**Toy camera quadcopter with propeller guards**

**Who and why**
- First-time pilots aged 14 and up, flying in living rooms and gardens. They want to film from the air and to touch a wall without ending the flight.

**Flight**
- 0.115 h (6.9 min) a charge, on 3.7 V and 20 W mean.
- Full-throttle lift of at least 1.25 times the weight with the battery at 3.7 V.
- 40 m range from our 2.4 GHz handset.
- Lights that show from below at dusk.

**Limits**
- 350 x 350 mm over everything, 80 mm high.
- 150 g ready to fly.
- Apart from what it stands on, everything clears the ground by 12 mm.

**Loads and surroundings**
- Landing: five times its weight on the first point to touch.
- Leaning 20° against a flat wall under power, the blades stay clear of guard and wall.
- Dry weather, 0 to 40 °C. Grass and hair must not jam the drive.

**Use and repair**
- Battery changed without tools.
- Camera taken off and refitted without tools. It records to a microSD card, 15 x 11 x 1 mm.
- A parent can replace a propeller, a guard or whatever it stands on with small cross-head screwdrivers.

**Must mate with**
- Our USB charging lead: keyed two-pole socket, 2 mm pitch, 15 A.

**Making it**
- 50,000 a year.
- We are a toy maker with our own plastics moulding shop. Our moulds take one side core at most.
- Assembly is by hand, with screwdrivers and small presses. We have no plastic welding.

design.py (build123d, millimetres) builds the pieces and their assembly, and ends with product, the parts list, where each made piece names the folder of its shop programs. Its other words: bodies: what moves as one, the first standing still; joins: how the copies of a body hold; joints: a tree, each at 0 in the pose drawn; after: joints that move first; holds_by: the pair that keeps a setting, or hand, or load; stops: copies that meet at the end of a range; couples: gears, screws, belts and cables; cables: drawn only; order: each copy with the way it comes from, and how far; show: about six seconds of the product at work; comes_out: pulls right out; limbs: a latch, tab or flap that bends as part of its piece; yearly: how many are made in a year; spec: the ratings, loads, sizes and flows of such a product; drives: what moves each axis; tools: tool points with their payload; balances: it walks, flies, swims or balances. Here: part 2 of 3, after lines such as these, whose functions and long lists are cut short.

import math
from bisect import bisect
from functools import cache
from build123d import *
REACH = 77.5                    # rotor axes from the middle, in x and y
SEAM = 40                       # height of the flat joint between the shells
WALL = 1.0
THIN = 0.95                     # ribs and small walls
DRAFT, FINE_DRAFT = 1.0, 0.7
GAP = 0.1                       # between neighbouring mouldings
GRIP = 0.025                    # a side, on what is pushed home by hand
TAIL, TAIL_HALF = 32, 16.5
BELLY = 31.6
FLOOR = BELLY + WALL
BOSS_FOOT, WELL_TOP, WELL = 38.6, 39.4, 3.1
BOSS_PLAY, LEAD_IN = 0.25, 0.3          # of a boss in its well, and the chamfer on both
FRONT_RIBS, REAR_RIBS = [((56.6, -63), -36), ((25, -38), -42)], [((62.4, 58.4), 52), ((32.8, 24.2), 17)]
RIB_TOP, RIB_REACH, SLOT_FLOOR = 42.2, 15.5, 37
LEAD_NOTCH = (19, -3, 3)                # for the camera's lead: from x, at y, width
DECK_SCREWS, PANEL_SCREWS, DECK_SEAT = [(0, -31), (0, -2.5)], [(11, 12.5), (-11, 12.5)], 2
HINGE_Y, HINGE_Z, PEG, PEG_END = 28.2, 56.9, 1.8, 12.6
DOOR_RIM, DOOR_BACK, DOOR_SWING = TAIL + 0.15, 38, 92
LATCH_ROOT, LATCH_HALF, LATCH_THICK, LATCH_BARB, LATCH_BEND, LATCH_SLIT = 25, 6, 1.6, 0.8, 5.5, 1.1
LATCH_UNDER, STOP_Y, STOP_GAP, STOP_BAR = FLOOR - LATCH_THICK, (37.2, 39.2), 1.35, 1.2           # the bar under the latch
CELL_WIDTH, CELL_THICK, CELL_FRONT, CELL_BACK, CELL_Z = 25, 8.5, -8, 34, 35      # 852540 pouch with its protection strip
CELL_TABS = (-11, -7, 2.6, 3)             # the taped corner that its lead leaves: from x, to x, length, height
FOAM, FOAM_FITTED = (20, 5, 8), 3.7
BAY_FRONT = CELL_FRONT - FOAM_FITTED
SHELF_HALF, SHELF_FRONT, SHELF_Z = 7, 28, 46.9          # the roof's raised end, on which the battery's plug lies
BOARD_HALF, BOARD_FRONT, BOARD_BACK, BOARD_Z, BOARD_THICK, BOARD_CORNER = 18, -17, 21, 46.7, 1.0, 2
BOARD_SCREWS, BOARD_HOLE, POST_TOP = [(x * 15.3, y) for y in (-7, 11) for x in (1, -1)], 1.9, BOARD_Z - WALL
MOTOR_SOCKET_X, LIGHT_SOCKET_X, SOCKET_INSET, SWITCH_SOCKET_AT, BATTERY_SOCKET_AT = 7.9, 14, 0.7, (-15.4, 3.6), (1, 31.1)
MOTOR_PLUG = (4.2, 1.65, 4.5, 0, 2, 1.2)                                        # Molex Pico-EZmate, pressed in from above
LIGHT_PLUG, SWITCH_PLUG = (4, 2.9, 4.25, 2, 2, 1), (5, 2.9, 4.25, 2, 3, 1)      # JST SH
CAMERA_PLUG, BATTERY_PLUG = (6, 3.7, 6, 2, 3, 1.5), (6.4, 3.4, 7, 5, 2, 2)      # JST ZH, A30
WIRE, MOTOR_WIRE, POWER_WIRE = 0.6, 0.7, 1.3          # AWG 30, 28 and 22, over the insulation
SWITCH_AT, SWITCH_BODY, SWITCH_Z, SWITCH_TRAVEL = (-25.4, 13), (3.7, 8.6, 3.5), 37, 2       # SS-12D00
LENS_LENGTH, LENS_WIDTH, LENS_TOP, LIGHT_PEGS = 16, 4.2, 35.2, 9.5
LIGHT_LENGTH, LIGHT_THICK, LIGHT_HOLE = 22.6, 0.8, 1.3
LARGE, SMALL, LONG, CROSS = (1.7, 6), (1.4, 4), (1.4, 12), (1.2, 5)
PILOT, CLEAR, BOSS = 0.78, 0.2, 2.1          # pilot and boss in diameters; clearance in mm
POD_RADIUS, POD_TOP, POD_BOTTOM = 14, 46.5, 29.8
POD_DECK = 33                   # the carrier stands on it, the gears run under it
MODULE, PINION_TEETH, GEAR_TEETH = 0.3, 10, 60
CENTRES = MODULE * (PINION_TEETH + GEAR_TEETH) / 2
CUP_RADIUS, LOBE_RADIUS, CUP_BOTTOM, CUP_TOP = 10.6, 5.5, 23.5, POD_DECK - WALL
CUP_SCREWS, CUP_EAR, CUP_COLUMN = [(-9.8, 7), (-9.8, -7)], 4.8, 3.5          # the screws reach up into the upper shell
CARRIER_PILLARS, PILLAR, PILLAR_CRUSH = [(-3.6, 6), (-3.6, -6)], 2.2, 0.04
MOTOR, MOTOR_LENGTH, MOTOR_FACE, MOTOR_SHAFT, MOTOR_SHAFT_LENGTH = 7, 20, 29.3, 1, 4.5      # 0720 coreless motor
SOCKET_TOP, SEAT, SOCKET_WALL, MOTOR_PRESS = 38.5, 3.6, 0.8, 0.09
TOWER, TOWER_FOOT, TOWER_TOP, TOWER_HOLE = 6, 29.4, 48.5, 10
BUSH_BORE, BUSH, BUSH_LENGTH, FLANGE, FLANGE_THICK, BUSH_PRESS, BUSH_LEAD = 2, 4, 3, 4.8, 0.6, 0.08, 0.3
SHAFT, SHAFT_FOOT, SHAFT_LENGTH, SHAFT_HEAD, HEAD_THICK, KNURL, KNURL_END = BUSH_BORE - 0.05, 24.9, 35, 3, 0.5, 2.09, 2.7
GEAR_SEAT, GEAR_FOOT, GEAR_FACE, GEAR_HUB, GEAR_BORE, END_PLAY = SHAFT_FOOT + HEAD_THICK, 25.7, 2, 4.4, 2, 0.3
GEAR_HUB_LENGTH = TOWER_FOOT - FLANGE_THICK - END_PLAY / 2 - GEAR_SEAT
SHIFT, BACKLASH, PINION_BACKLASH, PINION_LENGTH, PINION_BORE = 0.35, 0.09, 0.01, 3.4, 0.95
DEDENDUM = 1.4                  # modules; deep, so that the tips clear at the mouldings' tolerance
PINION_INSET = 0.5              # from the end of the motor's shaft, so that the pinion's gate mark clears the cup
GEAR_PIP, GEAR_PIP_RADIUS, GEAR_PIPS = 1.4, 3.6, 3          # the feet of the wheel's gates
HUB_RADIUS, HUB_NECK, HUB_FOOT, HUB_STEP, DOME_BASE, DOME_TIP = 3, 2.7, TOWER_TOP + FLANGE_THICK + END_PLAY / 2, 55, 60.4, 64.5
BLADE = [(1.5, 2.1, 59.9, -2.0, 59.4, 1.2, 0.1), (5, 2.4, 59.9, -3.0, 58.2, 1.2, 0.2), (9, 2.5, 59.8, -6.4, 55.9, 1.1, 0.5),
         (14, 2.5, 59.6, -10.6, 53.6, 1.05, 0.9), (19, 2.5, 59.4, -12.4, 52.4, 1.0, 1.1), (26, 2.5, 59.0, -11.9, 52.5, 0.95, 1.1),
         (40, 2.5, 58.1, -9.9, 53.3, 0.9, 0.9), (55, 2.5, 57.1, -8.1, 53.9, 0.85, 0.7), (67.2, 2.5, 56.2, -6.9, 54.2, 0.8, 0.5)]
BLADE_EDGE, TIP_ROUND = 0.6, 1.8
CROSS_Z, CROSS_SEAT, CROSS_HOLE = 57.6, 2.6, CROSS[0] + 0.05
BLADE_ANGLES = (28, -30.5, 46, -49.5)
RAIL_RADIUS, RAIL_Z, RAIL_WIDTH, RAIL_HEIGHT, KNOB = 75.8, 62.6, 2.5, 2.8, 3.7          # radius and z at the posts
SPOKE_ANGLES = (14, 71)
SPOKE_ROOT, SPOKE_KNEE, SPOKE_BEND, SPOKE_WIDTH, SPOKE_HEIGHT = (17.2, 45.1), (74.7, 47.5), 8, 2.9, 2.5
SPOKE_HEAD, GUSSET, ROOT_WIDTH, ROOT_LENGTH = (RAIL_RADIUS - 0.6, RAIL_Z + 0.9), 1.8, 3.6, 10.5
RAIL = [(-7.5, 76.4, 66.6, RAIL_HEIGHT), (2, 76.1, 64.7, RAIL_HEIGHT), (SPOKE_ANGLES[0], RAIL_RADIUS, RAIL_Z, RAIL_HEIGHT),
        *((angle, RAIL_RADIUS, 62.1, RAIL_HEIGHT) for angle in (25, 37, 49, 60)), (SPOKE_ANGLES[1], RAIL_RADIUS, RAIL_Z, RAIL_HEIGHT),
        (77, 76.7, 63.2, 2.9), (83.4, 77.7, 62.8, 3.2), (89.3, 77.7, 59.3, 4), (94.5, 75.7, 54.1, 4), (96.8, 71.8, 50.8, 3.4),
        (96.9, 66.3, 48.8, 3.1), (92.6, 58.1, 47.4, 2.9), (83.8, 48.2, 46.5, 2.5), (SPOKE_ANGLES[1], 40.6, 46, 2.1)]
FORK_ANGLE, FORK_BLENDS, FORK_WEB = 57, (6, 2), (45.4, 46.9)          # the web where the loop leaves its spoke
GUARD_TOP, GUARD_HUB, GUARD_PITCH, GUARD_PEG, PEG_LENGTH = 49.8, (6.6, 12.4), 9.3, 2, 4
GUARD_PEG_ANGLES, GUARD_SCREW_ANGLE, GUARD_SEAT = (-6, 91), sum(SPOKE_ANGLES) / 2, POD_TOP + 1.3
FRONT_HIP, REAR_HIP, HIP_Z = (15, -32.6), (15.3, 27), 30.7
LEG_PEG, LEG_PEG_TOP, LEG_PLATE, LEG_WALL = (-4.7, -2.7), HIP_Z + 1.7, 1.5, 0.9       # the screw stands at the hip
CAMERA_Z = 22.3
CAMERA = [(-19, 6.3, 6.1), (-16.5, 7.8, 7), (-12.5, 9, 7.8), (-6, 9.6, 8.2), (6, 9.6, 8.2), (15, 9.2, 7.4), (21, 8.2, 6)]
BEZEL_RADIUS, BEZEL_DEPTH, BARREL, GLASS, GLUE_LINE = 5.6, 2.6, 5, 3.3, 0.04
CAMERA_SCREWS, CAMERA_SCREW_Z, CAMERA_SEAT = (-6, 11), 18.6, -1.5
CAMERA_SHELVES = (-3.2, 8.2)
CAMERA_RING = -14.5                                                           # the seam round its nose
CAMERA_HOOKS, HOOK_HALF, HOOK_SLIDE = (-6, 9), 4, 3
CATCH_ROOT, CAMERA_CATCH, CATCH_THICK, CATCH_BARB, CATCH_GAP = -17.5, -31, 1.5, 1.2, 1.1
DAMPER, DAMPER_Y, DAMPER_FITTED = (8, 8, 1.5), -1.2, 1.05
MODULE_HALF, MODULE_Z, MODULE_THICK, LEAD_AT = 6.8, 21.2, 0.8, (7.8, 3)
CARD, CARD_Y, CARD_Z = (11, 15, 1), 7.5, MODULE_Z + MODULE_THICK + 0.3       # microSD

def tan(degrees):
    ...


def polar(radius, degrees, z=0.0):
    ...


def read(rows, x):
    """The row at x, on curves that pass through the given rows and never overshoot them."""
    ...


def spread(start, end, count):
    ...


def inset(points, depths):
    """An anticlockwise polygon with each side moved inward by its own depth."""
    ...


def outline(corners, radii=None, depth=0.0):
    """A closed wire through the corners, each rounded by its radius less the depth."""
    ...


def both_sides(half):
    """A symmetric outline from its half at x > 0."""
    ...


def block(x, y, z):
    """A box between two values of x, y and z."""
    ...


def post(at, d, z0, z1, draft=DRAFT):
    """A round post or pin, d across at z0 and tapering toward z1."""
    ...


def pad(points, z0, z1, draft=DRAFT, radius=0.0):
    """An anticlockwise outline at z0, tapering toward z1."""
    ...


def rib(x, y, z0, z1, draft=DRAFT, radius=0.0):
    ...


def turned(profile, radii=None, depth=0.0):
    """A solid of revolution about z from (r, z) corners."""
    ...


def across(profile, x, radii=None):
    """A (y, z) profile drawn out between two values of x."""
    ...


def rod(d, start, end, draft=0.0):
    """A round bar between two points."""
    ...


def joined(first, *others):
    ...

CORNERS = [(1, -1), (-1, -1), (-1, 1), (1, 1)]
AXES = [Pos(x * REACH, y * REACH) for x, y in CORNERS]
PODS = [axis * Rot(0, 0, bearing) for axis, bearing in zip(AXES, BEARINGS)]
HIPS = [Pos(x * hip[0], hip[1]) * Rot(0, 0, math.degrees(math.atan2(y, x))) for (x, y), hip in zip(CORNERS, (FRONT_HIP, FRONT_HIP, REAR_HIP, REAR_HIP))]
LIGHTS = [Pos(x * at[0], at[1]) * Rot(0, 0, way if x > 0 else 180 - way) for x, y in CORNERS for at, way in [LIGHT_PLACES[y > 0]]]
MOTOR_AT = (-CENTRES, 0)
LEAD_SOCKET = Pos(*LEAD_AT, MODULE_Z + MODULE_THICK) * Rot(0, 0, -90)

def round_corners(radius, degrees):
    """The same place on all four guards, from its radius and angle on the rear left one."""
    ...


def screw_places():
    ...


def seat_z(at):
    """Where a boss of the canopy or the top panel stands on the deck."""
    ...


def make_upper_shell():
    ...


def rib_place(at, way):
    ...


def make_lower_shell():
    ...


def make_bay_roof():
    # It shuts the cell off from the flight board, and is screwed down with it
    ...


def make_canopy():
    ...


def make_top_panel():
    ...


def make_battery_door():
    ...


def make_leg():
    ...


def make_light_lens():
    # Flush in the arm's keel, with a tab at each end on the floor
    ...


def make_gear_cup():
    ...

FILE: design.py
@cache
def make_motor_carrier():
    # The shaft's tower and the motor's socket on one plate, which the shells clamp
    top, socket = POD_DECK + WALL, MOTOR + 2 * SOCKET_WALL + 0.2
    with BuildPart() as carrier:
        with BuildSketch(Plane.XY.offset(POD_DECK)):
            (x, y), _ = CARRIER_PILLARS
            add(Face(outline([(5.5, -3.4), (5.5, 3.4), (x + 1.6, y + 2), (x - 2.6, y + 2), (x - 2.6, 4), (-CENTRES, 3), (-CENTRES, -3), (x - 2.6, -4), (x - 2.6, -y - 2), (x + 1.6, -y - 2)],
                             [2, 2, 2, 2, 0.5, 0, 0, 0.5, 2, 2])))
        extrude(amount=WALL)
        add([post((0, 0), TOWER, top, TOWER_TOP, FINE_DRAFT), post((0, 0), TOWER, top, TOWER_FOOT, FINE_DRAFT)])
        add([post(MOTOR_AT, socket, top, SOCKET_TOP, FINE_DRAFT), post(MOTOR_AT, socket, top, MOTOR_FACE - SOCKET_WALL, FINE_DRAFT)])
        add(rib((-CENTRES + MOTOR / 2, -2), (-0.45, 0.45), top - 0.5, SOCKET_TOP, FINE_DRAFT))
        # Three fins centre the tower in the pod's top
        tip = TOWER_HOLE / 2 - 1.5 * GAP
        fin = Solid.make_loft([outline([(2, -t, z), (r, -t, z), (r, t, z), (2, t, z)])
                               for z, r, t in ((top - 0.5, tip + 0.2, 0.52), (POD_TOP - 0.5, tip, 0.36), (POD_TOP, tip - 0.6, 0.35))], True)
        add([Rot(0, 0, a) * fin for a in (-90, 0, 90)])
        # The motor's seat grips all round over its last length, and by three ribs above it
        r, low = (MOTOR - MOTOR_PRESS) / 2, MOTOR_FACE - SOCKET_WALL
        seat = turned([(0, low), (2.2, low), (2.2, MOTOR_FACE), (r, MOTOR_FACE), (r, MOTOR_FACE + SEAT), (r + 0.16, MOTOR_FACE + SEAT + 0.3), (r + 0.23, SOCKET_TOP), (0, SOCKET_TOP)])
        grip = Rot(0, 0, -90) * across([(r, MOTOR_FACE + SEAT - 0.2), (r + 0.4, MOTOR_FACE + SEAT - 0.2), (r + 0.4, SOCKET_TOP), (r + 0.3, SOCKET_TOP), (r, SOCKET_TOP - 0.8)], (-0.35, 0.35))
        add([Pos(*MOTOR_AT) * seat, tower_bore()], mode=Mode.SUBTRACT)
        add([Pos(*MOTOR_AT) * Rot(0, 0, a) * grip for a in (0, 120, 240)])
    return carrier.part


def tower_bore():
    seat, middle = BUSH_LENGTH - FLANGE_THICK + 0.2, (TOWER_FOOT + TOWER_TOP) / 2
    bore = (BUSH - BUSH_PRESS) / 2
    half = [(bore + 0.2, 0), (bore, 0.3), (bore, seat), (bore - 0.1, seat + 0.2)]
    return turned([(0, TOWER_FOOT), *((r, TOWER_FOOT + z) for r, z in half), (bore - 0.25, middle), *((r, TOWER_TOP - z) for r, z in reversed(half)), (0, TOWER_TOP)])


@cache
def make_bush():
    # Flange at z = 0 and up
    r, foot = BUSH / 2, FLANGE_THICK - BUSH_LENGTH
    with BuildPart() as bush:
        with BuildSketch(Plane.XZ):
            Polygon((BUSH_BORE / 2, foot), (r - BUSH_LEAD / 2, foot), (r, foot + BUSH_LEAD), (r, 0), (FLANGE / 2, 0), (FLANGE / 2, FLANGE_THICK), (BUSH_BORE / 2, FLANGE_THICK), align=None)
        revolve(axis=Axis.Z)
    return bush.part


def shaft_profile(d):
    return [(0, 0), (SHAFT_HEAD / 2 - 0.15, 0), (SHAFT_HEAD / 2, 0.15), (SHAFT_HEAD / 2, HEAD_THICK), (KNURL / 2, HEAD_THICK), (KNURL / 2, KNURL_END - LEAD_IN), (d / 2, KNURL_END),
            (d / 2, SHAFT_LENGTH - 0.3), (d / 2 - 0.2, SHAFT_LENGTH), (0, SHAFT_LENGTH)]


@cache
def make_rotor_shaft():
    # Head at z = 0: the wheel is pressed down the knurl onto it. Cross hole for the propeller's screw
    with BuildPart() as shaft:
        with BuildSketch(Plane.XZ):
            Polygon(*shaft_profile(SHAFT), align=None)
        revolve(axis=Axis.Z)
        add(rod(CROSS_HOLE, (0, -2, CROSS_Z - SHAFT_FOOT), (0, 2, CROSS_Z - SHAFT_FOOT)), mode=Mode.SUBTRACT)
    return shaft.part


def toothed(teeth, shift, backlash):
    """An involute spur gear's outline, 20 degrees, with a tooth on +x."""
    pitch = MODULE * teeth / 2
    base, tip, root = pitch * math.cos(math.radians(20)), pitch + MODULE * (1 + shift), pitch - MODULE * (DEDENDUM - shift)
    roll = lambda r: math.tan(a := math.acos(min(base / r, 1))) - a
    half = lambda r: math.degrees((MODULE * (math.pi / 2 + 2 * shift * tan(20)) - backlash) / (2 * pitch) + roll(pitch) - roll(r))
    edges = []
    for k in range(teeth):
        at, step, flank = 360 * k / teeth, 360 / teeth, (root, (root + tip) / 2, tip)
        edges += [Edge.make_three_point_arc(*(polar(r, at - half(r)) for r in flank)),
                  Edge.make_line(polar(tip, at - half(tip)), polar(tip, at + half(tip))),
                  Edge.make_three_point_arc(*(polar(r, at + half(r)) for r in reversed(flank))),
                  Edge.make_line(polar(root, at + half(root)), polar(root, at + step - half(root)))]
    return Face(Wire(edges))


def gear_gates():
    return [polar(GEAR_PIP_RADIUS, 360 * k / GEAR_PIPS) for k in range(GEAR_PIPS)]


@cache
def make_main_gear():
    # Hub's foot at z = 0; a thin web between hub and rim
    foot, hub, bore = GEAR_FOOT - GEAR_SEAT, GEAR_HUB_LENGTH, GEAR_BORE / 2
    rim, dish = MODULE * GEAR_TEETH / 2 - 1.5, (GEAR_FACE - THIN) / 2
    with BuildPart() as gear:
        extrude(Pos(0, 0, foot) * toothed(GEAR_TEETH, -SHIFT, BACKLASH), GEAR_FACE, dir=(0, 0, 1))
        add([post((0, 0), 2 * rim, foot, foot + dish, 10), post((0, 0), 2 * rim, foot + GEAR_FACE, foot + GEAR_FACE - dish, 10)], mode=Mode.SUBTRACT)
        Cylinder(GEAR_HUB / 2, hub, align=(Align.CENTER, Align.CENTER, Align.MIN))
        # Pips under the web take the gates, and leave the hub's foot a clean seat for the shaft's head
        add([post(at, GEAR_PIP, foot + GEAR_FACE / 2, 0) for at in gear_gates()])
        add(turned([(0, 0), (bore, 0), (bore, hub - 0.3), (bore + 0.2, hub), (0, hub)]), mode=Mode.SUBTRACT)
    return gear.part


@cache
def make_pinion():
    # Pressed on the knurl of the motor's 1 mm shaft; the cup's floor keeps it from walking off
    r = PINION_BORE / 2
    with BuildPart() as pinion:
        extrude(toothed(PINION_TEETH, SHIFT, PINION_BACKLASH), PINION_LENGTH, dir=(0, 0, 1))
        add(turned([(0, 0), (r, 0), (r, PINION_LENGTH - 0.3), (r + 0.12, PINION_LENGTH), (0, PINION_LENGTH)]), mode=Mode.SUBTRACT)
    return pinion.part


@cache
def make_motor_can():
    # Front face at z = 0, shaft downward
    with BuildPart() as can:
        Cylinder(MOTOR / 2, MOTOR_LENGTH, align=(Align.CENTER, Align.CENTER, Align.MIN))
        chamfer(can.edges().filter_by(GeomType.CIRCLE), 0.25)
        add(turned([(0, 0), (0.53, 0), (0.53, 2), (2.9, 2), (2.9, 16), (0.53, 16), (0.53, 18), (0, 18)]), mode=Mode.SUBTRACT)
    return can.part


@cache
def make_motor_armature():
    # The knurl on the shaft's end is drawn plain, at its crests
    with BuildPart() as armature:
        r = MOTOR_SHAFT / 2
        add(turned([(0, -MOTOR_SHAFT_LENGTH), (r, -MOTOR_SHAFT_LENGTH), (r, 2.05), (2.7, 2.05), (2.7, 15.95), (r, 15.95), (r, 17.9), (0, 17.9)]))
    return armature.part


# ---------------------------------------------------------------- propellers
def blade_line(x, count=7):
    """Points of the blade's mean line at radius x, leading edge first, with the thickness at each."""
    _, lead_y, lead_z, trail_y, trail_z, thick, camber = read(BLADE, x)
    lead, chord = Vector(x, lead_y, lead_z), Vector(0, trail_y - lead_y, trail_z - lead_z)
    return [(lead + chord * t + Vector(0, 0, camber * 4 * t ** 0.85 * (1 - t ** 0.85)), (BLADE_EDGE + (thick - BLADE_EDGE) * abs(math.sin(math.pi * t)) ** 0.5) * chord.length / -chord.Y)
            for t in spread(0, 1, count)]


@cache
def blade():
    wires = []
    for x in spread(BLADE[0][0], BLADE[-1][0] + 0.5, 23):
        top, bottom = ([p + Vector(0, 0, side * thick / 2) for p, thick in blade_line(x)] for side in (1, -1))
        even = list(range(len(top)))
        wires.append(Wire([Edge.make_spline(top, parameters=even), Edge.make_line(top[-1], bottom[-1]), Edge.make_spline(bottom[::-1], parameters=even), Edge.make_line(bottom[0], top[0])]))
    tip, lead, _, trail = BLADE[-1][:4]
    corners = block((tip - TIP_ROUND, tip + 1), (-15, 5), (45, 65)) - rib((tip - 8, tip), (trail - 0.3, lead + 0.1), 44, 66, 0, TIP_ROUND + 0.6)
    return Solid.make_loft(wires) - corners


def cross_hole():
    """The seat of the cross screw's head, and its pilot through the hub."""
    return joined(rod(2.4, (0, -HUB_RADIUS - 1, CROSS_Z), (0, -CROSS_SEAT, CROSS_Z)), rod(0.95, (0, -HUB_RADIUS, CROSS_Z), (0, HUB_RADIUS + 0.2, CROSS_Z)))


@cache
def make_propeller_a():
    """Turns anticlockwise, seen from above."""
    with BuildPart() as propeller:
        with BuildSketch(Plane.XZ):
            with BuildLine():
                Polyline((0, DOME_TIP), (0, HUB_FOOT), (HUB_NECK - 0.06, HUB_FOOT), (HUB_NECK, HUB_STEP), (HUB_RADIUS - 0.08, HUB_STEP + 0.4), (HUB_RADIUS, DOME_BASE))
                Spline((HUB_RADIUS, DOME_BASE), (HUB_RADIUS - 0.95, DOME_TIP - 1.3), (0, DOME_TIP), tangents=[(-0.1, 1), (-1, 0)])
            make_face()
        revolve(axis=Axis.Z)
        root = Solid.make_loft([outline([(2, 0.3 - t, z0), (14, 0.3 - t, z1), (14, 0.3 + t, z1), (2, 0.3 + t, z0)]) for t, z0, z1 in ((0.38, 57.4, 58.6), (0.45, 59.7, 59.1))], True)
        add([Rot(0, 0, a) * shape for a in (0, 180) for shape in (blade(), root)])
        add([turned([(0, HUB_FOOT), (1.2, HUB_FOOT), (BUSH_BORE / 2, HUB_FOOT + 0.4), (BUSH_BORE / 2, DOME_TIP - 2.6), (0, DOME_TIP - 2)]), cross_hole()], mode=Mode.SUBTRACT)
    return propeller.part


@cache
def make_propeller_b():
    """Turns clockwise."""
    with BuildPart() as propeller:
        add(mirror(make_propeller_a(), Plane.YZ, mode=Mode.PRIVATE))
    return propeller.part


# ---------------------------------------------------------------- guards
def bar_section(at, heading, width, height):
    """A guard's bar: flat on top, well rounded below."""
    plane = Plane(at, x_dir=Vector(0, 0, 1).cross(heading), z_dir=heading)
    return plane * outline([(-width / 2 + 0.06, -height / 2), (width / 2 - 0.06, -height / 2), (width / 2, height / 2), (-width / 2, height / 2)], [0.95, 0.95, 0.5, 0.5])


@cache
def rail_path():
    """The rail's centre line from its free end round the loop to the fork: points, headings and bar heights."""
    points = [polar(r, a, z) for a, r, z, _ in RAIL]
    line = Edge.make_spline(points)
    runs = [sum((q - p).length for p, q in zip(points[:k], points[1:k + 1])) for k in range(len(points))]
    heights = [(run / runs[-1], row[3]) for run, row in zip(runs, RAIL)]
    return [(line @ t, line % t, read(heights, t)[1]) for t in spread(0, 1, 56)]


@cache
def spoke_path():
    """A spoke's centre line along x, from the hub over the pod's shoulder and up into the rail."""
    level = GUARD_TOP - SPOKE_HEIGHT / 2 - GAP
    with BuildLine(Plane.XZ) as path:
        FilletPolyline((GUARD_HUB[1] - 1.5, level), (14.8, level), SPOKE_ROOT, SPOKE_KNEE, SPOKE_HEAD, radius=[1.7, 1.7, SPOKE_BEND])
    return Wire(path.edges())


def fork_web():
    """The blends in both corners of the fork, with the spoke along x."""
    way, (low, high), edge, half = polar(1, FORK_ANGLE), FORK_WEB, SPOKE_WIDTH / 2 - 0.25, RAIL_WIDTH / 2 - 0.25
    inner, outer = (Vector(RAIL[-1][1] + edge / tan(FORK_ANGLE) + side * half / way.Y, edge) for side in (-1, 1))
    corners = [(inner.X - 4, 0), (outer.X + 4.5, 0), (outer.X + 4.5, edge), outer, outer + way * 4.2, inner + way * 4.2, inner, (inner.X - 4, edge)]
    return Solid.extrude(Face(outline([Vector(c) + Vector(0, 0, low) for c in corners], [0, 0, 0, FORK_BLENDS[1], 0, 0, FORK_BLENDS[0], 0])), (0, 0, high - low))

@cache
def make_guard_a():
    """Rear left and front right."""
    inner, outer = GUARD_HUB
    start, end = SPOKE_ANGLES[0] - 11, SPOKE_ANGLES[1] + 11
    crescent = [*(polar(outer, a) for a in spread(start, end, 5)), *(polar(inner, a) for a in spread(end + 8, start - 8, 5))]
    spoke, root = (Solid.sweep(Face(bar_section(path @ 0, path % 0, width, height)), path) for path, width, height in
                   ((spoke_path(), SPOKE_WIDTH, SPOKE_HEIGHT), (spoke_path().trim(0.005, ROOT_LENGTH / spoke_path().length), ROOT_WIDTH, SPOKE_HEIGHT + GAP)))
    angle, radius, z, _ = RAIL[0]
    screw, under, half = polar(GUARD_PITCH, GUARD_SCREW_ANGLE), RAIL_Z - RAIL_HEIGHT / 2 + 0.1, SPOKE_WIDTH / 2 - 0.15
    flare = both_sides([(half, under - GUSSET - 0.2), (half + 0.05, under), (half + GUSSET + 0.3, under + 0.45), (half + GUSSET + 0.3, under + 1.2)])
    gusset = across(flare, (RAIL_RADIUS - 0.85, RAIL_RADIUS + 0.45), [0, GUSSET, 0, 0, 0, 0, GUSSET, 0])
    with BuildPart() as guard:
        add(pad([(p.X, p.Y) for p in crescent], GUARD_TOP, POD_TOP, DRAFT, 1))
        add([post(polar(GUARD_PITCH, a), 4.4, GUARD_TOP, POD_TOP) for a in GUARD_PEG_ANGLES])
        add([post(polar(GUARD_PITCH, a), GUARD_PEG, POD_TOP, POD_TOP - PEG_LENGTH, FINE_DRAFT) for a in GUARD_PEG_ANGLES])
        add([Rot(0, 0, a) * shape for a in SPOKE_ANGLES for shape in (spoke, root, gusset)])
        add(Solid.make_loft([bar_section(at, heading, RAIL_WIDTH, height) for at, heading, height in rail_path()]))
        add(Rot(0, 0, SPOKE_ANGLES[1]) * fork_web())
        add(post(polar(radius, angle), KNOB, z + 1.5, z - 1.6))          # the knob on the free end
        add([post(screw, 3.5, GUARD_TOP + 1, GUARD_SEAT, 0), post(screw, LARGE[0] + CLEAR, GUARD_TOP, POD_TOP - 1, 0)], mode=Mode.SUBTRACT)
    return guard.part


@cache
def make_guard_b():
    """Front left and rear right."""
    with BuildPart() as guard:
        add(mirror(make_guard_a(), Plane.YZ, mode=Mode.PRIVATE))
    return guard.part


# ---------------------------------------------------------------- camera
@cache
def camera_skin(depth):
    wires = []
    for y in spread(CAMERA[0][0] + depth, CAMERA[-1][0] - depth, 15):
        _, wide, high = read(CAMERA, y)
        d = depth * math.hypot(1, read(CAMERA, y + 0.5)[1] - read(CAMERA, y - 0.5)[1])
        ring = [Vector((wide - d) * p.Y, y, CAMERA_Z + (high - d) * p.X) for p in (polar(1, a) for a in range(0, 360, 20))]
        ring = ring[13:] + ring[:13]
        wires.append(Wire([Edge.make_spline(ring, periodic=True, parameters=list(range(len(ring) + 1)))]))
    front, back = CAMERA[0][0] + depth, CAMERA[-1][0] - depth
    ends = both_sides([(0, front + 0.01), (12, front + 12 * tan(DRAFT)), (12, back - 12 * tan(DRAFT)), (0, back - 0.01)])
    return Solid.make_loft(wires) & pad(ends, CAMERA_Z - 10, CAMERA_Z + 10, 0)


def camera_mount(side):
    # The saddle with two hooks that slide forward over the belly's floor and a hollow for the damper, which pushes them down on it.
    # Ahead of them the springy catch, and under that a finger that stops it
    top, nose, back = BELLY - GAP, CAMERA[0][0], CAMERA_HOOKS[-1] + 3
    under, seat, finger = top - CATCH_THICK, BELLY - DAMPER_FITTED, top - CATCH_THICK - CATCH_GAP
    front_hook, rear_hook = ([(y + 0.8, top), (y + 0.8, FLOOR + 1.3), (y - HOOK_SLIDE + 0.3, FLOOR + 1.3), (y - HOOK_SLIDE + 0.3, FLOOR + 0.55), (y - 1.8, FLOOR), (y - 0.8, FLOOR), (y - 0.8, top)]
                             for y in CAMERA_HOOKS)
    start, end = DAMPER_Y - HOOK_SLIDE, DAMPER_Y + DAMPER[1] + 0.4
    catch = [(CAMERA_CATCH, top), (CAMERA_CATCH, top + CATCH_BARB), (CAMERA_CATCH - 0.6, top + CATCH_BARB), (CAMERA_CATCH - 2.6, top), (CAMERA_CATCH - 5, top - 1.4),
             (CAMERA_CATCH - 5, top - 2.6), (CAMERA_CATCH - 2, under), (CATCH_ROOT, under)]
    stop = [(CATCH_ROOT, finger), (CAMERA_CATCH + 2.5, finger), (CAMERA_CATCH + 2.5, finger - THIN), (nose + 0.5, finger - THIN)]
    points = [(nose + 0.5, CAMERA_Z), (back, CAMERA_Z), (back, top), *rear_hook, (end, top), (end, seat), (start, seat), (start, top), *front_hook, *catch, *stop]
    lean = [0 if a[1] == b[1] == FLOOR else HOOK_HALF * tan(FINE_DRAFT) for a, b in zip(points, points[1:] + points[:1])]
    return Solid.make_loft([outline([(x, y, z) for y, z in profile]) for x, profile in ((0, points), (side * HOOK_HALF, inset(points, lean)))], True)


def camera_openings(side):
    """What is open to the side: the screw wells on the right, the plug's port on the left."""
    if side > 0:
        (_, y), (wide, high, *_), low = LEAD_AT, CAMERA_PLUG, MODULE_Z + MODULE_THICK
        return [Rot(0, 90, 0) * rib((-low - high - 0.25, -low + 0.25), (y - wide / 2 - 1.2, y + wide / 2 + 1.2), 6, 12, -FINE_DRAFT, 0.5)]
    return [rod(d, (-12, y, CAMERA_SCREW_Z), (x, y, CAMERA_SCREW_Z), draft) for y in CAMERA_SCREWS for d, x, draft in ((WELL + 0.1, CAMERA_SEAT, FINE_DRAFT), (SMALL[0] + CLEAR, -0.4, 0))]


def camera_ports():
    """The lens hole, the card's slot and the hollow in the saddle, which lie on the seam."""
    front, back = CAMERA[0][0], CAMERA[-1][0]
    wide, high = CARD[0] / 2 + 0.3, CARD[2] / 2 + 0.2
    slot = outline([(x, back - 1.5, CARD_Z + CARD[2] / 2 + z) for x, z in both_sides([(0, -high - 0.1), (wide, -high), (wide, high), (0, high + 0.1)])])
    return [rod(BARREL + 0.1, (0, front - 1, CAMERA_Z), (0, front + 1.5, CAMERA_Z)), Solid.extrude(Face(slot), (0, 2.5, 0)),
            block((WALL - HOOK_HALF, HOOK_HALF - WALL), (CATCH_ROOT + 2, CAMERA_HOOKS[0] - 2), (CAMERA_Z + 4, BELLY - GAP - 1.2))]


def camera_half(side):
    x = lambda v: side * v
    posts = [rod(*((BOSS * SMALL[0], (-0.5, y, CAMERA_SCREW_Z)) if side > 0 else (WELL + 2 * THIN, (0, y, CAMERA_SCREW_Z))), (x(10), y, CAMERA_SCREW_Z), -FINE_DRAFT) for y in CAMERA_SCREWS]
    shelves = [block((x(MODULE_HALF - 0.7), x(10)), (y, y + THIN), (MODULE_Z - 1.4, MODULE_Z + 2.2)) - block((-MODULE_HALF - 0.05, MODULE_HALF + 0.05), (y - 1, y + 2), (MODULE_Z, MODULE_Z + MODULE_THICK + 0.05))
               for y in CAMERA_SHELVES]
    with BuildPart() as half:
        add(camera_skin(0))
        add(block((-12, 12), (CAMERA_RING - 0.2, CAMERA_RING + 0.2), (0, SEAM)) - camera_skin(0.15), mode=Mode.SUBTRACT)
        add(camera_mount(side))
        add(camera_skin(WALL), mode=Mode.SUBTRACT)
        add(block((0, x(20)), (-40, 40), (0, 40)), mode=Mode.INTERSECT)
        add(joined(*posts, *shelves) & camera_skin(WALL / 2))
        add([*camera_ports(), *camera_openings(side)], mode=Mode.SUBTRACT)
        add([rod(*((PILOT * SMALL[0], (-1, y, CAMERA_SCREW_Z), (5, y, CAMERA_SCREW_Z)) if side > 0 else (BOSS * SMALL[0] + 0.15, (1, y, CAMERA_SCREW_Z), (-0.5, y, CAMERA_SCREW_Z))))
             for y in CAMERA_SCREWS], mode=Mode.SUBTRACT)
    return half.part


@cache
def make_camera_left():
    return camera_half(1)


@cache
def make_camera_right():
    return camera_half(-1)


@cache
def make_camera_bezel():
    """Back at z = 0; glued on the lens barrel."""
    with BuildPart() as bezel:
        with BuildSketch(Plane.XZ):
            with BuildLine():
                Polyline((GLASS / 2 + 1.1, BEZEL_DEPTH), (GLASS / 2 + 0.6, BEZEL_DEPTH), (GLASS / 2, BEZEL_DEPTH - 0.5), (GLASS / 2, 1.5), (BARREL / 2 + GLUE_LINE, 1.5), (BARREL / 2 + GLUE_LINE, 0.3),
                         (BARREL / 2 + 0.25, 0), (BEZEL_RADIUS, 0), (BEZEL_RADIUS - 0.05, 0.6))
                RadiusArc((BEZEL_RADIUS - 0.05, 0.6), (GLASS / 2 + 1.1, BEZEL_DEPTH), -3.4)
            make_face()
        revolve(axis=Axis.Z)
    return bezel.part


@cache
def make_camera_module():
    # Board with lens, processor, microSD socket and the socket of its lead
    front, back, top = CAMERA[0][0], CAMERA[-1][0] - WALL - 0.2, MODULE_Z + MODULE_THICK
    lead = LEAD_SOCKET * socket(*CAMERA_PLUG)
    with BuildPart() as module:
        add([block((-MODULE_HALF, MODULE_HALF), (front + 6, back), (MODULE_Z, top)), block((-3.3, 3.3), (front + WALL + 0.08, front + 7), (CAMERA_Z - 3.3, CAMERA_Z + 3.3)),
             rod(BARREL, (0, front + 2, CAMERA_Z), (0, front - 1.5, CAMERA_Z)), Solid.make_sphere(2, Plane((0, front - 0.35, CAMERA_Z))),
             block((-4, 4), (-9, -1), (top, top + 1)), block((-6, 6), (7, back), (top, top + 1.6)), lead])
        add(block((GRIP - CARD[0] / 2, CARD[0] / 2 - GRIP), (CARD_Y, back + 1), (CARD_Z, CARD_Z + CARD[2])), mode=Mode.SUBTRACT)
    return module.part


@cache
def make_memory_card():
    with BuildPart() as card:
        Box(*CARD, align=(Align.CENTER, Align.MIN, Align.MIN))
        fillet(card.edges().filter_by(Axis.Z), 0.6)
    return card.part


# ---------------------------------------------------------------- electrics and screws
@cache
def make_flight_board():
    with BuildPart() as board:
        with BuildSketch():
            with Locations((0, (BOARD_FRONT + BOARD_BACK) / 2)):
                RectangleRounded(2 * BOARD_HALF, BOARD_BACK - BOARD_FRONT, BOARD_CORNER)
            with Locations(*BOARD_SCREWS):
                Circle(BOARD_HOLE / 2, mode=Mode.SUBTRACT)
        extrude(amount=BOARD_THICK)
    return board.part


@cache
def make_light_board():
    with BuildPart() as board:
        with BuildSketch():
            Rectangle(LIGHT_LENGTH, LENS_WIDTH)
            with Locations((LIGHT_PEGS, 0), (-LIGHT_PEGS, 0)):
                Circle(LIGHT_HOLE / 2, mode=Mode.SUBTRACT)
        extrude(amount=LIGHT_THICK)
    return board.part


def plug_nose(width, height, depth):
    """The keyed part of a plug that lies in its socket."""
    return joined(block((-width / 2 + 0.6, width / 2 - 0.6), (1.2 - depth, 0), (0.6, height - 1)), block((-0.6, 0.6), (1.2 - depth, 0), (1, height - 0.5)))


def socket(width, height, depth, *_, cheeks=0.0):
    # Mouth at y = 0, facing +y. Those on boards are surface-mounted and have no legs; the housing alone
    with BuildPart() as part:
        Box(width + 2 * cheeks, depth, height, align=(Align.CENTER, Align.MAX, Align.MIN))
        add(plug_nose(width - 2 * GRIP, height, depth), mode=Mode.SUBTRACT)
    return part.part


def plug(width, height, depth, outside, *_):
    with BuildPart() as part:
        add([plug_nose(width, height, depth), block((-width / 2, width / 2), (0, outside), (0.3, height - 0.3))])
    return part.part


def motor_plug_nose(grip):
    """Keyed by a rib at its far end."""
    width, height, depth, *_ = MOTOR_PLUG
    return joined(block((grip + 0.6 - width / 2, width / 2 - 0.6 - grip), (1 - depth, -0.4), (0.2, height - 0.7)), block((-0.5, 0.5), (0.5 - depth, -1), (0.2, height - 0.7)))


def make_arm_socket():
    # The motor's socket, open upward; the housing alone
    width, height, depth, *_ = MOTOR_PLUG
    with BuildPart() as part:
        Box(width, depth, height - 0.7, align=(Align.CENTER, Align.MAX, Align.MIN))
        add(motor_plug_nose(GRIP), mode=Mode.SUBTRACT)
    return part.part


def make_arm_plug():
    width, height, depth, *_ = MOTOR_PLUG
    with BuildPart() as part:
        add([motor_plug_nose(0), block((0.4 - width / 2, width / 2 - 0.4), (0.4 - depth, 0), (height - 0.7, height))])
    return part.part


def make_light_socket():
    return socket(*LIGHT_PLUG)


def make_light_plug():
    return plug(*LIGHT_PLUG)


def make_switch_socket():
    return socket(*SWITCH_PLUG)


def make_switch_plug():
    return plug(*SWITCH_PLUG)


def make_camera_socket():
    return socket(*CAMERA_PLUG, cheeks=0.75)


def make_camera_plug():
    return plug(*CAMERA_PLUG)


def make_battery_socket():
    return socket(*BATTERY_PLUG)


def make_battery_plug():
    return plug(*BATTERY_PLUG)


def make_battery():
    with BuildPart() as cell:
        Box(CELL_WIDTH, CELL_BACK - CELL_FRONT, CELL_THICK, align=(Align.CENTER, Align.MIN, Align.MIN))
        fillet(cell.edges(), 1)
        left, right, long, high = CELL_TABS
        add(block((left, right), (CELL_BACK - CELL_FRONT - 1, CELL_BACK - CELL_FRONT + long), ((CELL_THICK - high) / 2, (CELL_THICK + high) / 2)))
    return cell.part


def make_foam_pad():
    """Drawn free; the battery squeezes it by a quarter, and is pushed out so far when the door opens."""
    with BuildPart() as foam:
        Box(*FOAM, align=(Align.CENTER, Align.MIN, Align.MIN))
    return foam.part


def make_camera_damper():
    """Drawn free; the camera squeezes it by 30 %."""
    with BuildPart() as foam:
        Box(*DAMPER, align=(Align.CENTER, Align.MIN, Align.MAX))
    return foam.part


def make_switch_body():
    """Knob downward, terminals on top."""
    wide, long, high = SWITCH_BODY
    with BuildPart() as body:
        Box(wide, long, high, align=(Align.CENTER, Align.CENTER, Align.MIN))
        with Locations(*((0, y, high) for y in (-2.5, 0, 2.5))):
            Box(0.4, 0.7, 1.2, align=(Align.CENTER, Align.CENTER, Align.MIN))
        reach = SWITCH_TRAVEL / 2
        add([block((-0.8, 0.8), (-0.75 - reach, 0.75 + reach), (0, 1)), block((-1.35, 1.35), (-2.1 - reach, 2.1 + reach), (0.5, 2.1))], mode=Mode.SUBTRACT)
    return body.part


def make_switch_knob():
    with BuildPart() as knob:
        add([block((-0.75, 0.75), (-0.75, 0.75), (-5, 1)), block((-1.3, 1.3), (-2, 2), (0.55, 2.05))])
    return knob.part


def tapping_screw(d, length):
    """Pan head with a cross recess; the head bears on z = 0."""
    with BuildPart() as screw:
        add(turned([(0, -length), (0.1 * d, -length), (d / 2, 0.8 * d - length), (d / 2, 0), (0.95 * d, 0), (0.95 * d, 0.48 * d), (0.66 * d, 0.83 * d), (0, 0.83 * d)]))
        with Locations((0, 0, 0.83 * d)):
            Box(1.05 * d, 0.24 * d, 0.8 * d, mode=Mode.SUBTRACT)
            Box(0.24 * d, 1.05 * d, 0.8 * d, mode=Mode.SUBTRACT)
    return screw.part


def make_large_screw():
    return tapping_screw(*LARGE)


def make_small_screw():
    return tapping_screw(*SMALL)


def make_long_screw():
    return tapping_screw(*LONG)


def make_cross_screw():
    return tapping_screw(*CROSS)


# ---------------------------------------------------------------- places
UP, DOWN, FLIP = [0, 0, 1], [0, 0, -1], Rot(180, 0, 0)
ROTORS = [axis * Rot(0, 0, angle) for axis, angle in zip(AXES, BLADE_ANGLES)]
# The wheels stand with a gap toward the motor, the pinions with a tooth in it
WHEELS = [pod * Pos(0, 0, GEAR_SEAT) * Rot(0, 0, 180 / GEAR_TEETH) for pod in PODS]
MOTORS = [pod * Pos(*MOTOR_AT, MOTOR_FACE) for pod in PODS]
BOARD_TOP = BOARD_Z + BOARD_THICK
ARM_SOCKETS, LIGHT_SOCKETS = ([Pos(x * out, (BOARD_BACK if y > 0 else BOARD_FRONT) - y * SOCKET_INSET, BOARD_TOP) * Rot(0, 0, 90 - 90 * y) for x, y in CORNERS]
                              for out in (MOTOR_SOCKET_X, LIGHT_SOCKET_X))
CAMERA_SOCKET, SWITCH_SOCKET = Pos(0, BOARD_FRONT + SOCKET_INSET, BOARD_TOP) * Rot(0, 0, 180), Pos(*SWITCH_SOCKET_AT, BOARD_TOP) * Rot(0, 0, 90)
BATTERY_SOCKET = Pos(*BATTERY_SOCKET_AT, SHELF_Z) * Rot(0, 0, -90)
LIGHT_PADS, BATTERY_PADS, AERIAL_PAD = (-5.9, -4.2), [(2.4, 17.9), (-0.6, 19.5)], (16.4, 2.4)

if __name__ == "__main__":
    large, small, long, cross = make_large_screw(), make_small_screw(), make_long_screw(), make_cross_screw()
    arm_socket, arm_plug, light_socket, light_plug = make_arm_socket(), make_arm_plug(), make_light_socket(), make_light_plug()
    assembly = Compound(children=[
        Location() * make_lower_shell(),  # Lower shell-1
        Location() * make_upper_shell(),  # Upper shell-1
        Location() * make_canopy(),  # Canopy-1
        Location() * make_top_panel(),  # Top panel-1
        Location() * make_battery_door(),  # Battery door-1
        Location() * make_bay_roof(),  # Bay roof-1
        *[hip * make_leg() for hip in HIPS],  # Leg
        *[pod * make_motor_carrier() for pod in PODS],  # Motor carrier
        *[pod * make_gear_cup() for pod in PODS],  # Gear cup
        *[axis * Pos(0, 0, TOWER_TOP) * make_bush() for axis in AXES],  # Bush
        *[axis * Pos(0, 0, TOWER_FOOT) * FLIP * make_bush() for axis in AXES],  # Bush
        *[motor * make_motor_can() for motor in MOTORS],  # Motor can
        *[motor * make_motor_armature() for motor in MOTORS],  # Motor armature
        *[motor * Pos(0, 0, PINION_INSET - MOTOR_SHAFT_LENGTH) * make_pinion() for motor in MOTORS],  # Pinion
        *[wheel * make_main_gear() for wheel in WHEELS],  # Main gear
        *[rotor * Pos(0, 0, SHAFT_FOOT) * make_rotor_shaft() for rotor in ROTORS],  # Rotor shaft
        ROTORS[0] * make_propeller_b(),  # Front propeller B-1
        ROTORS[1] * make_propeller_a(),  # Front propeller A-1
        ROTORS[2] * make_propeller_b(),  # Rear propeller B-1
        ROTORS[3] * make_propeller_a(),  # Rear propeller A-1
        *[AXES[k] * Rot(0, 0, turn) * make_guard_a() for k, turn in ((1, 180), (3, 0))],  # Guard A
        *[AXES[k] * Rot(0, 0, turn) * make_guard_b() for k, turn in ((0, 180), (2, 0))],  # Guard B
        *[light * make_light_lens() for light in LIGHTS],  # Light lens
        *[light * Pos(0, 0, LENS_TOP + LIGHT_THICK) * FLIP * make_light_board() for light in LIGHTS],  # Light board
        Pos(0, 0, BOARD_Z) * make_flight_board(),  # Flight board-1
        *[place * arm_socket for place in ARM_SOCKETS],  # Arm socket
        *[place * arm_plug for place in ARM_SOCKETS],  # Arm plug
        *[place * light_socket for place in LIGHT_SOCKETS],  # Light socket
        *[place * light_plug for place in LIGHT_SOCKETS],  # Light plug
        SWITCH_SOCKET * make_switch_socket(),  # Switch socket-1
        SWITCH_SOCKET * make_switch_plug(),  # Switch plug-1
        CAMERA_SOCKET * make_camera_socket(),  # Camera socket-1
        *[place * make_camera_plug() for place in (CAMERA_SOCKET, LEAD_SOCKET)],  # Camera plug
        BATTERY_SOCKET * make_battery_socket(),  # Battery socket-1
        BATTERY_SOCKET * make_battery_plug(),  # Battery plug-1
        Pos(0, CELL_FRONT, CELL_Z) * make_battery(),  # Battery-1
        Pos(0, BAY_FRONT, CELL_Z + 0.25) * make_foam_pad(),  # Foam pad-1
        Pos(0, DAMPER_Y, BELLY) * make_camera_damper(),  # Camera damper-1
        Pos(*SWITCH_AT, SWITCH_Z) * make_switch_body(),  # Switch body-1
        Pos(SWITCH_AT[0], SWITCH_AT[1] + SWITCH_TRAVEL / 2, SWITCH_Z) * make_switch_knob(),  # Switch knob-1
        Location() * make_camera_left(),  # Camera left-1
        Location() * make_camera_right(),  # Camera right-1
        Location() * make_camera_module(),  # Camera module-1
        Pos(0, CAMERA[0][0], CAMERA_Z) * Rot(90, 0, 0) * make_camera_bezel(),  # Camera bezel-1
        Pos(0, CARD_Y, CARD_Z) * make_memory_card(),  # Memory card-1
        *[Pos(*at, BOSS_FOOT - WALL) * FLIP * small for at, _, _ in screw_places()],  # Shell screw
        *[pod * Pos(*at, CUP_TOP - WALL) * FLIP * long for pod in PODS for at in CUP_SCREWS],  # Cup screw
        *[hip * Pos(0, 0, HIP_Z - LEG_PLATE) * FLIP * large for hip in HIPS],  # Leg screw
        *[Pos(CAMERA_SEAT, y, CAMERA_SCREW_Z) * Rot(0, -90, 0) * small for y in CAMERA_SCREWS],  # Camera screw
        *[Pos(*at, GUARD_SEAT) * large for at in round_corners(GUARD_PITCH, GUARD_SCREW_ANGLE)],  # Guard screw
        *[Pos(*at, seat_z(at) - DECK_SEAT) * FLIP * large for at in DECK_SCREWS + PANEL_SCREWS],  # Deck screw
        *[Pos(*at, BOARD_TOP) * large for at in BOARD_SCREWS],  # Board screw
        *[rotor * Pos(0, -CROSS_SEAT, CROSS_Z) * Rot(90, 0, 0) * cross for rotor in ROTORS],  # Propeller screw
    ])


def wire(colour, corners, d=WIRE):
    """A lead along straight runs, with a bend of three and a half diameters at each corner."""
    points = [Vector(c) for c in corners]
    ways = [(b - a).normalized() for a, b in zip(points, points[1:])]
    stops = [(points[0], ways[0])]
    for p, before, after in zip(points[1:], ways, ways[1:]):
        back = max(3.4 * d * tan(before.get_angle(after) / 2), 0.8)
        stops += [(p - before * back, before), (p + after * back, after)]
    stops.append((points[-1], ways[-1]))
    stops = [s for k, s in enumerate(stops) if k == 0 or (s[0] - stops[k - 1][0]).dot(s[1]) > 0.25]
    return {"d": d, "finish": f"{colour} plastic", "through": [["frame", [round(v, 2) for v in p], [round(v, 3) for v in way]] for p, way in stops]}


def on(place, *point):
    return (place * Pos(*point)).position


def pole(place, plug, number):
    """Where the lead of that pole leaves its plug; pole 1 lies at +x of every socket."""
    _, height, _, outside, poles, pitch = plug
    return on(place, pitch * ((poles + 1) / 2 - number), outside, height / 2 if outside else height - MOTOR_WIRE / 2)


def arm_wire(k, motor, number, colour):
    """A motor's or light's lead, from its load through the bulkheads' slots to its pole; pole 1 is plus."""
    side, end = CORNERS[k]
    pod, light = (places[0 if end < 0 else 3] for places in (PODS, LIGHTS))
    outer, inner = (rib_place(*place) for place in (FRONT_RIBS if end < 0 else REAR_RIBS))
    plug_at = pole(ARM_SOCKETS[k], MOTOR_PLUG, number) if motor else pole(LIGHT_SOCKETS[k], LIGHT_PLUG, number)
    x, y, z = abs(plug_at.X), plug_at.Y, plug_at.Z
    hand = 1 if x > (MOTOR_SOCKET_X if motor else LIGHT_SOCKET_X) else -1
    lane, level = -end * hand * MOTOR_WIRE / 2, SLOT_FLOOR + MOTOR_WIRE * (0.55 if motor else 1.6)
    slot = lambda rib: [on(rib, along, lane, level) for along in (1.8, -1.8)]
    if motor:
        top, down = MOTOR_FACE + MOTOR_LENGTH, -CENTRES - MOTOR / 2 - 0.42
        run = [on(pod, down + 5, lane, top), on(pod, down + 3.45, lane, top + 1.7), on(pod, down, lane, top + 1.7), on(pod, down, lane, SOCKET_TOP + 0.7),
               *slot(outer), on(light, 0, 3.2 + lane, level), *slot(inner)]
    else:
        pad_x = LIGHT_PADS[number - 1]
        run = [on(light, pad_x, 0, LENS_TOP + LIGHT_THICK), on(light, pad_x, 0, level + 0.9 * number), on(light, pad_x - 1.5, 3.5, level + 0.9 * number), *slot(inner)]
    if end < 0:
        run += [on(inner, -7, lane, level + 1), (x, y - 2.6, SEAM + 2), (x, y - 2.6, z), (x, y, z)]
    elif motor:
        turn = y + 6.3 - hand * 0.4
        run += [(22, 23.6 + lane, level + 1), (17, turn, z - 1.2), (x, turn, z - 0.8), (x, y, z)]
    else:
        turn = y + 2.6 - hand * 0.35
        run += [(24, 22.4 + 1.2 * lane, level + 2.2), (19, turn, z), (x, turn, z), (x, y, z)]
    return wire(colour, [(side * x, y, z) for x, y, z in run], MOTOR_WIRE if motor else WIRE)


def camera_wire(number, colour):
    start, end, (_, notch, _) = pole(CAMERA_SOCKET, CAMERA_PLUG, number), pole(LEAD_SOCKET, CAMERA_PLUG, number), LEAD_NOTCH
    step, level = 0.75 * (number - 2), SEAM - 1.6
    turn = start.Y - 3 + step
    return wire(colour, [start, (start.X, turn, start.Z), (start.X, turn, level), (18.5 - step, turn + 2, level), (18.5 - step, notch + step, level), (27 - step, notch + step, level - 1),
                         (27 - step, end.Y, 28), (14, end.Y, end.Z), end])


def board_lead(number, colour):
    """The flight board's own lead to the battery socket, 30 mm long: the socket is drawn out of the tail and mated in the hand."""
    (x, y), at = BATTERY_PADS[number - 1], pole(BATTERY_SOCKET, BATTERY_PLUG, 3 - number)
    back, high = BATTERY_SOCKET_AT[0] - BATTERY_PLUG[2], BOARD_TOP + 4.5
    turn = back - 7.35 + 1.45 * number
    return wire(colour, [(x, y, BOARD_TOP), (x, y, high), (turn, y, high), (turn, at.Y, at.Z), (back, at.Y, at.Z)], POWER_WIRE)


def battery_wire(number, colour):
    """The cell's lead, folded across its end inside the door."""
    at, y, z = pole(BATTERY_SOCKET, BATTERY_PLUG, 3 - number), CELL_BACK + 1.5, CELL_Z + CELL_THICK / 2 + 0.68 * (3 - 2 * number)
    turn = at.X + 3.4 + 1.4 * number
    return wire(colour, [at, (turn, at.Y + 1.3 + 0.45 * number, at.Z), (turn, y + 0.4 * number, z), (CELL_TABS[1], y, z)], POWER_WIRE)


def switch_wire(k):
    start, x, y, z = pole(SWITCH_SOCKET, SWITCH_PLUG, 1 + 2 * k), SWITCH_AT[0] + 0.2, SWITCH_AT[1] - 2.5 * k, SWITCH_Z + SWITCH_BODY[2] + 0.7
    return wire("red", [start, (start.X - 2.1, start.Y, start.Z), (start.X - 2.1, start.Y, z), (x + 4 - k, y, z), (x, y, z)])


# ---------------------------------------------------------------- product
FOUR = (1, 2, 3, 4)
NAMES = ("front left", "front right", "rear right", "rear left")
PROPELLERS = ("Front propeller B-1", "Front propeller A-1", "Rear propeller B-1", "Rear propeller A-1")
BOARD_SOCKETS = [*(f"{use} socket-{n}" for use in ("Arm", "Light") for n in FOUR), "Camera socket-1", "Switch socket-1"]
DOOR_OPEN = {"Battery door-1": [0, 40, 15]}
SENSES = (-1, 1, -1, 1)
MOTOR_LEADS = {-1: ("red", "blue"), 1: ("white", "black")}          # plus and minus, by the sense of the rotor
ORANGE, YELLOW, GREY, BLACK = "#ff6a10 plastic", "#ff9a1e plastic", "#57555a plastic", "#18181b plastic"
MOTOR_NAME = "coreless DC motor 0720, 3.7 V 2.5 A, 60000 rpm, 0.42 ohm, knurled shaft 1 x 4.5, leads AWG 28, two CW (red, blue) and two CCW (white, black)"
SWITCH_NAME = "slide switch SS-12D00, 0.5 A"


def made(folder, material, finish):
    return {"folder": folder, "material": material, "finish": finish}


def bought(name, finish, material, grams):
    return {"bought": name, "finish": finish, "material": material, "grams": grams}


def screws(size, *uses):
    return {f"{use} screw": {"bought": f"TAPPING {size[0]}x{size[1]}", "finish": "nickel"} for use in uses}


def copies(piece, numbers=FOUR):
    return [f"{piece}-{n}" for n in numbers]


def put(names, way=None, travel=30, **words):
    return {"put": [names] if isinstance(names, str) else names, **({"from": list(way), "travel": travel} if way else {}), **words}


def drive_steps(n):
    return [{"group": f"motor {n}", "steps": [put([f"Motor can-{n}", f"Motor armature-{n}"]), put(f"Pinion-{n}", DOWN, 8)]},
            {"group": f"drive {n}", "steps": [put(f"Motor carrier-{n}"), put(f"Bush-{n}", UP, 6), put(f"Bush-{n + 4}", DOWN, 6), put(f"@motor {n}", UP)]},
            put(f"@drive {n}", UP)]


def shaft_steps(n):
    return [{"group": f"shaft {n}", "steps": [put(f"Rotor shaft-{n}"), put(f"Main gear-{n}", UP, 40)]}, put(f"@shaft {n}", DOWN, 40)]

def spin(*turns, seconds):
    """The rotors, each in its own sense, to so many turns from the start."""
    return {"move": {f"{name} rotor": 360 * sense * t for name, sense, t in zip(NAMES, SENSES, turns)}, "seconds": seconds, "steady": True}


product = {
    "name": "Toy camera quadcopter with propeller guards",
    "yearly": 50000,
    "pieces": {
        "Lower shell": made("lower_shell", "ABS", "#2a2a2e plastic"),
        "Upper shell": made("upper_shell", "ABS", GREY),
        "Canopy": made("canopy", "ABS", ORANGE),
        "Top panel": made("top_panel", "ABS", GREY),
        "Battery door": made("battery_door", "ABS", ORANGE),
        "Bay roof": made("bay_roof", "ABS", "#2a2a2e plastic"),
        "Leg": made("leg", "PA6", BLACK),
        "Motor carrier": made("motor_carrier", "acetal (POM)", BLACK),
        "Gear cup": made("gear_cup", "ABS", "#222226 plastic"),
        "Pinion": made("pinion", "PA6", "white plastic"),
        "Main gear": made("main_gear", "acetal (POM)", "white plastic"),
        "Rotor shaft": made("rotor_shaft", "stainless steel 304", "stainless steel"),
        "Front propeller A": made("propeller_a", "PP", YELLOW),
        "Front propeller B": made("propeller_b", "PP", YELLOW),
        "Rear propeller A": made("propeller_a", "PP", BLACK),
        "Rear propeller B": made("propeller_b", "PP", BLACK),
        "Guard A": made("guard_a", "PA6", BLACK),
        "Guard B": made("guard_b", "PA6", BLACK),
        "Light lens": made("light_lens", "PC", "clear"),
        "Light board": made("light_board", "FR4", "white plastic"),
        "Flight board": made("flight_board", "FR4", "red plastic"),
        "Camera left": made("camera_left", "ABS", BLACK),
        "Camera right": made("camera_right", "ABS", BLACK),
        "Camera bezel": made("camera_bezel", "ABS", "#d8dade plastic"),
        "Motor can": bought(MOTOR_NAME, "nickel", "steel", 4.4),
        "Motor armature": bought(MOTOR_NAME, "steel", "steel", 0.6),
        "Bush": bought("oil-soaked sintered bronze flanged bush 2 x 4 x 3", "bronze", "sintered bronze", 0.2),
        "Arm socket": bought("socket Molex Pico-EZmate 78171-0002, 2 poles, 2.5 A", "black plastic", "PA6", 0.04),
        "Arm plug": bought("plug Molex Pico-EZmate 78172-0002, 2 poles, 2.5 A", "black plastic", "PA6", 0.04),
        "Light socket": bought("socket JST SM02B-SRSS-TB, 2 poles, 1 A", "white plastic", "PA6", 0.06),
        "Light plug": bought("plug JST SHR-02V-S, 2 poles, 1 A", "white plastic", "PA6", 0.04),
        "Switch socket": bought("socket JST SM03B-SRSS-TB, 3 poles, 1 A", "white plastic", "PA6", 0.07),
        "Switch plug": bought("plug JST SHR-03V-S, 3 poles, 1 A", "white plastic", "PA6", 0.05),
        "Camera socket": bought("socket JST S3B-ZR-SM4A-TF, 3 poles, 1 A", "white plastic", "PA6", 0.2),
        "Camera plug": bought("plug JST ZHR-3, 3 poles, 1 A", "white plastic", "PA6", 0.1),
        "Battery socket": bought("cable socket A30, 2 poles, 15 A", "white plastic", "PA6", 0.25),
        "Battery plug": bought("plug A30, 2 poles, 15 A", "white plastic", "PA6", 0.25),
        "Battery": bought("lithium polymer battery 852540, 3.7 V 700 mAh 25C, with protection circuit and thermistor", "aluminium", "aluminium", 18),
        "Foam pad": bought("self-adhesive foam pad 20 x 8 x 5", "black foam", "foam", 0.05),
        "Camera damper": bought("self-adhesive foam pad 8 x 8 x 1.5", "black foam", "foam", 0.01),
        "Switch body": bought(SWITCH_NAME, "steel", "steel", 0.25),
        "Switch knob": bought(SWITCH_NAME, BLACK, "acetal (POM)", 0.05),
        "Camera module": bought("720p camera module with lens and microSD recorder, 3.7 V 0.6 W", "#4a0f1c plastic", "FR4", 2.5),
        "Memory card": bought("microSD card 4 GB", BLACK, "ABS", 0.25),
        **screws(SMALL, "Shell", "Camera"), **screws(LONG, "Cup"), **screws(LARGE, "Leg", "Guard", "Deck", "Board"), **screws(CROSS, "Propeller"),
    },
    "bodies": {
        "frame": ["Lower shell-1"],
        **{f"{name} rotor": [propeller, f"Rotor shaft-{n}", f"Main gear-{n}", f"Propeller screw-{n}"] for n, name, propeller in zip(FOUR, NAMES, PROPELLERS)},
        **{f"{name} motor": [f"Motor armature-{n}", f"Pinion-{n}"] for n, name in zip(FOUR, NAMES)},
        "door": ["Battery door-1"],
        "battery": ["Battery-1"],
        "switch": ["Switch knob-1"],
    },
    "joins": [
        *([f"{a}-{n + more}", f"{b}-{n}", "press"] for n in FOUR for a, more, b in
          (("Bush", 0, "Motor carrier"), ("Bush", 4, "Motor carrier"), ("Motor can", 0, "Motor carrier"), ("Pinion", 0, "Motor armature"), ("Main gear", 0, "Rotor shaft"), ("Arm plug", 0, "Arm socket"), ("Light plug", 0, "Light socket"))),
        *([socket_copy, "Flight board-1", "solder"] for socket_copy in BOARD_SOCKETS),
        ["Camera plug-1", "Camera socket-1", "press"], ["Switch plug-1", "Switch socket-1", "press"],
        ["Battery plug-1", "Battery socket-1", "press"], ["Battery socket-1", "Bay roof-1", "rests"],
        ["Camera plug-2", "Camera module-1", "press"], ["Memory card-1", "Camera module-1", "press"],
        ["Switch body-1", "Lower shell-1", "press"], ["Foam pad-1", "Lower shell-1", "glue"], ["Camera damper-1", "Lower shell-1", "glue"], ["Camera bezel-1", "Camera module-1", "glue"],
        ["Camera left-1", "Lower shell-1", "snap"], ["Camera right-1", "Lower shell-1", "snap"],
    ],
    "joints": [
        *({"name": f"{name} rotor", "type": "hinge", "on": "frame", "moves": f"{name} rotor", "at": [x * REACH, y * REACH, SEAM], "axis": UP} for name, (x, y) in zip(NAMES, CORNERS)),
        *({"name": f"{name} motor", "type": "hinge", "on": "frame", "moves": f"{name} motor", "at": list(motor.position), "axis": UP} for name, motor in zip(NAMES, MOTORS)),
        {"name": "door", "type": "hinge", "on": "frame", "moves": "door", "at": [0, HINGE_Y, HINGE_Z], "axis": [1, 0, 0], "range": [0, DOOR_SWING],
         "after": {"latch": LATCH_BEND}, "holds_by": ["Battery door-1", "latch"]},
        {"name": "battery", "type": "slide", "on": "frame", "moves": "battery", "at": [0, CELL_FRONT, CELL_Z], "axis": [0, 1, 0], "range": [0, TAIL - CELL_FRONT + 2],
         "after": {"latch": LATCH_BEND, "door": DOOR_SWING}, "comes_out": True},
        {"name": "switch", "type": "slide", "on": "frame", "moves": "switch", "at": [*SWITCH_AT, SWITCH_Z], "axis": [0, -1, 0], "range": [0, SWITCH_TRAVEL]},
    ],
    "limbs": [{"name": "latch", "of": "Lower shell-1", "box": [[-LATCH_HALF - 0.3, LATCH_ROOT + 0.5, LATCH_UNDER - 0.3], [LATCH_HALF + 0.3, DOOR_BACK + 4, FLOOR + 2]],
               "at": [0, LATCH_ROOT + 0.5, FLOOR - LATCH_THICK / 2], "axis": [-1, 0, 0], "range": [0, LATCH_BEND]}],
    "stops": [{"joint": "door", "at": DOOR_SWING, "between": ["Battery door-1", "Top panel-1"]}],
    "couples": [{"follows": f"{name} motor", "drive": f"{name} rotor", "ratio": -GEAR_TEETH / PINION_TEETH, "between": [f"Pinion-{n}", f"Main gear-{n}"]} for n, name in zip(FOUR, NAMES)],
    # Each motor gives 0.58 mN m for each ampere over 0.12; times 6, at 85 %. Hover at 130 g takes 4.7 mN m at 4,580 rpm: 1.7 A.
    # Leads, switch and shunt add 0.07 ohm to each motor's 0.42, and cell, plug and fuse 0.06 ohm to all four. So from 3.9 V up the rotors
    # reach the 2.5 A limit, 7 mN m and 5,600 rpm, and lift 1.5 times the weight; at 3.7 V they lift 1.4 times, and at 3.5 V 1.3 times.
    "drives": [{"joint": f"{name} rotor", "by": [f"Motor can-{n}", f"Motor armature-{n}"], "rated": 0.005, "peak": 0.007, "speed": 33600} for n, name in zip(FOUR, NAMES)],
    "tools": [{"on": "Lower shell-1", "at": [0, 0, BELLY], "payload_kg": 0.007}],
    "balances": True,
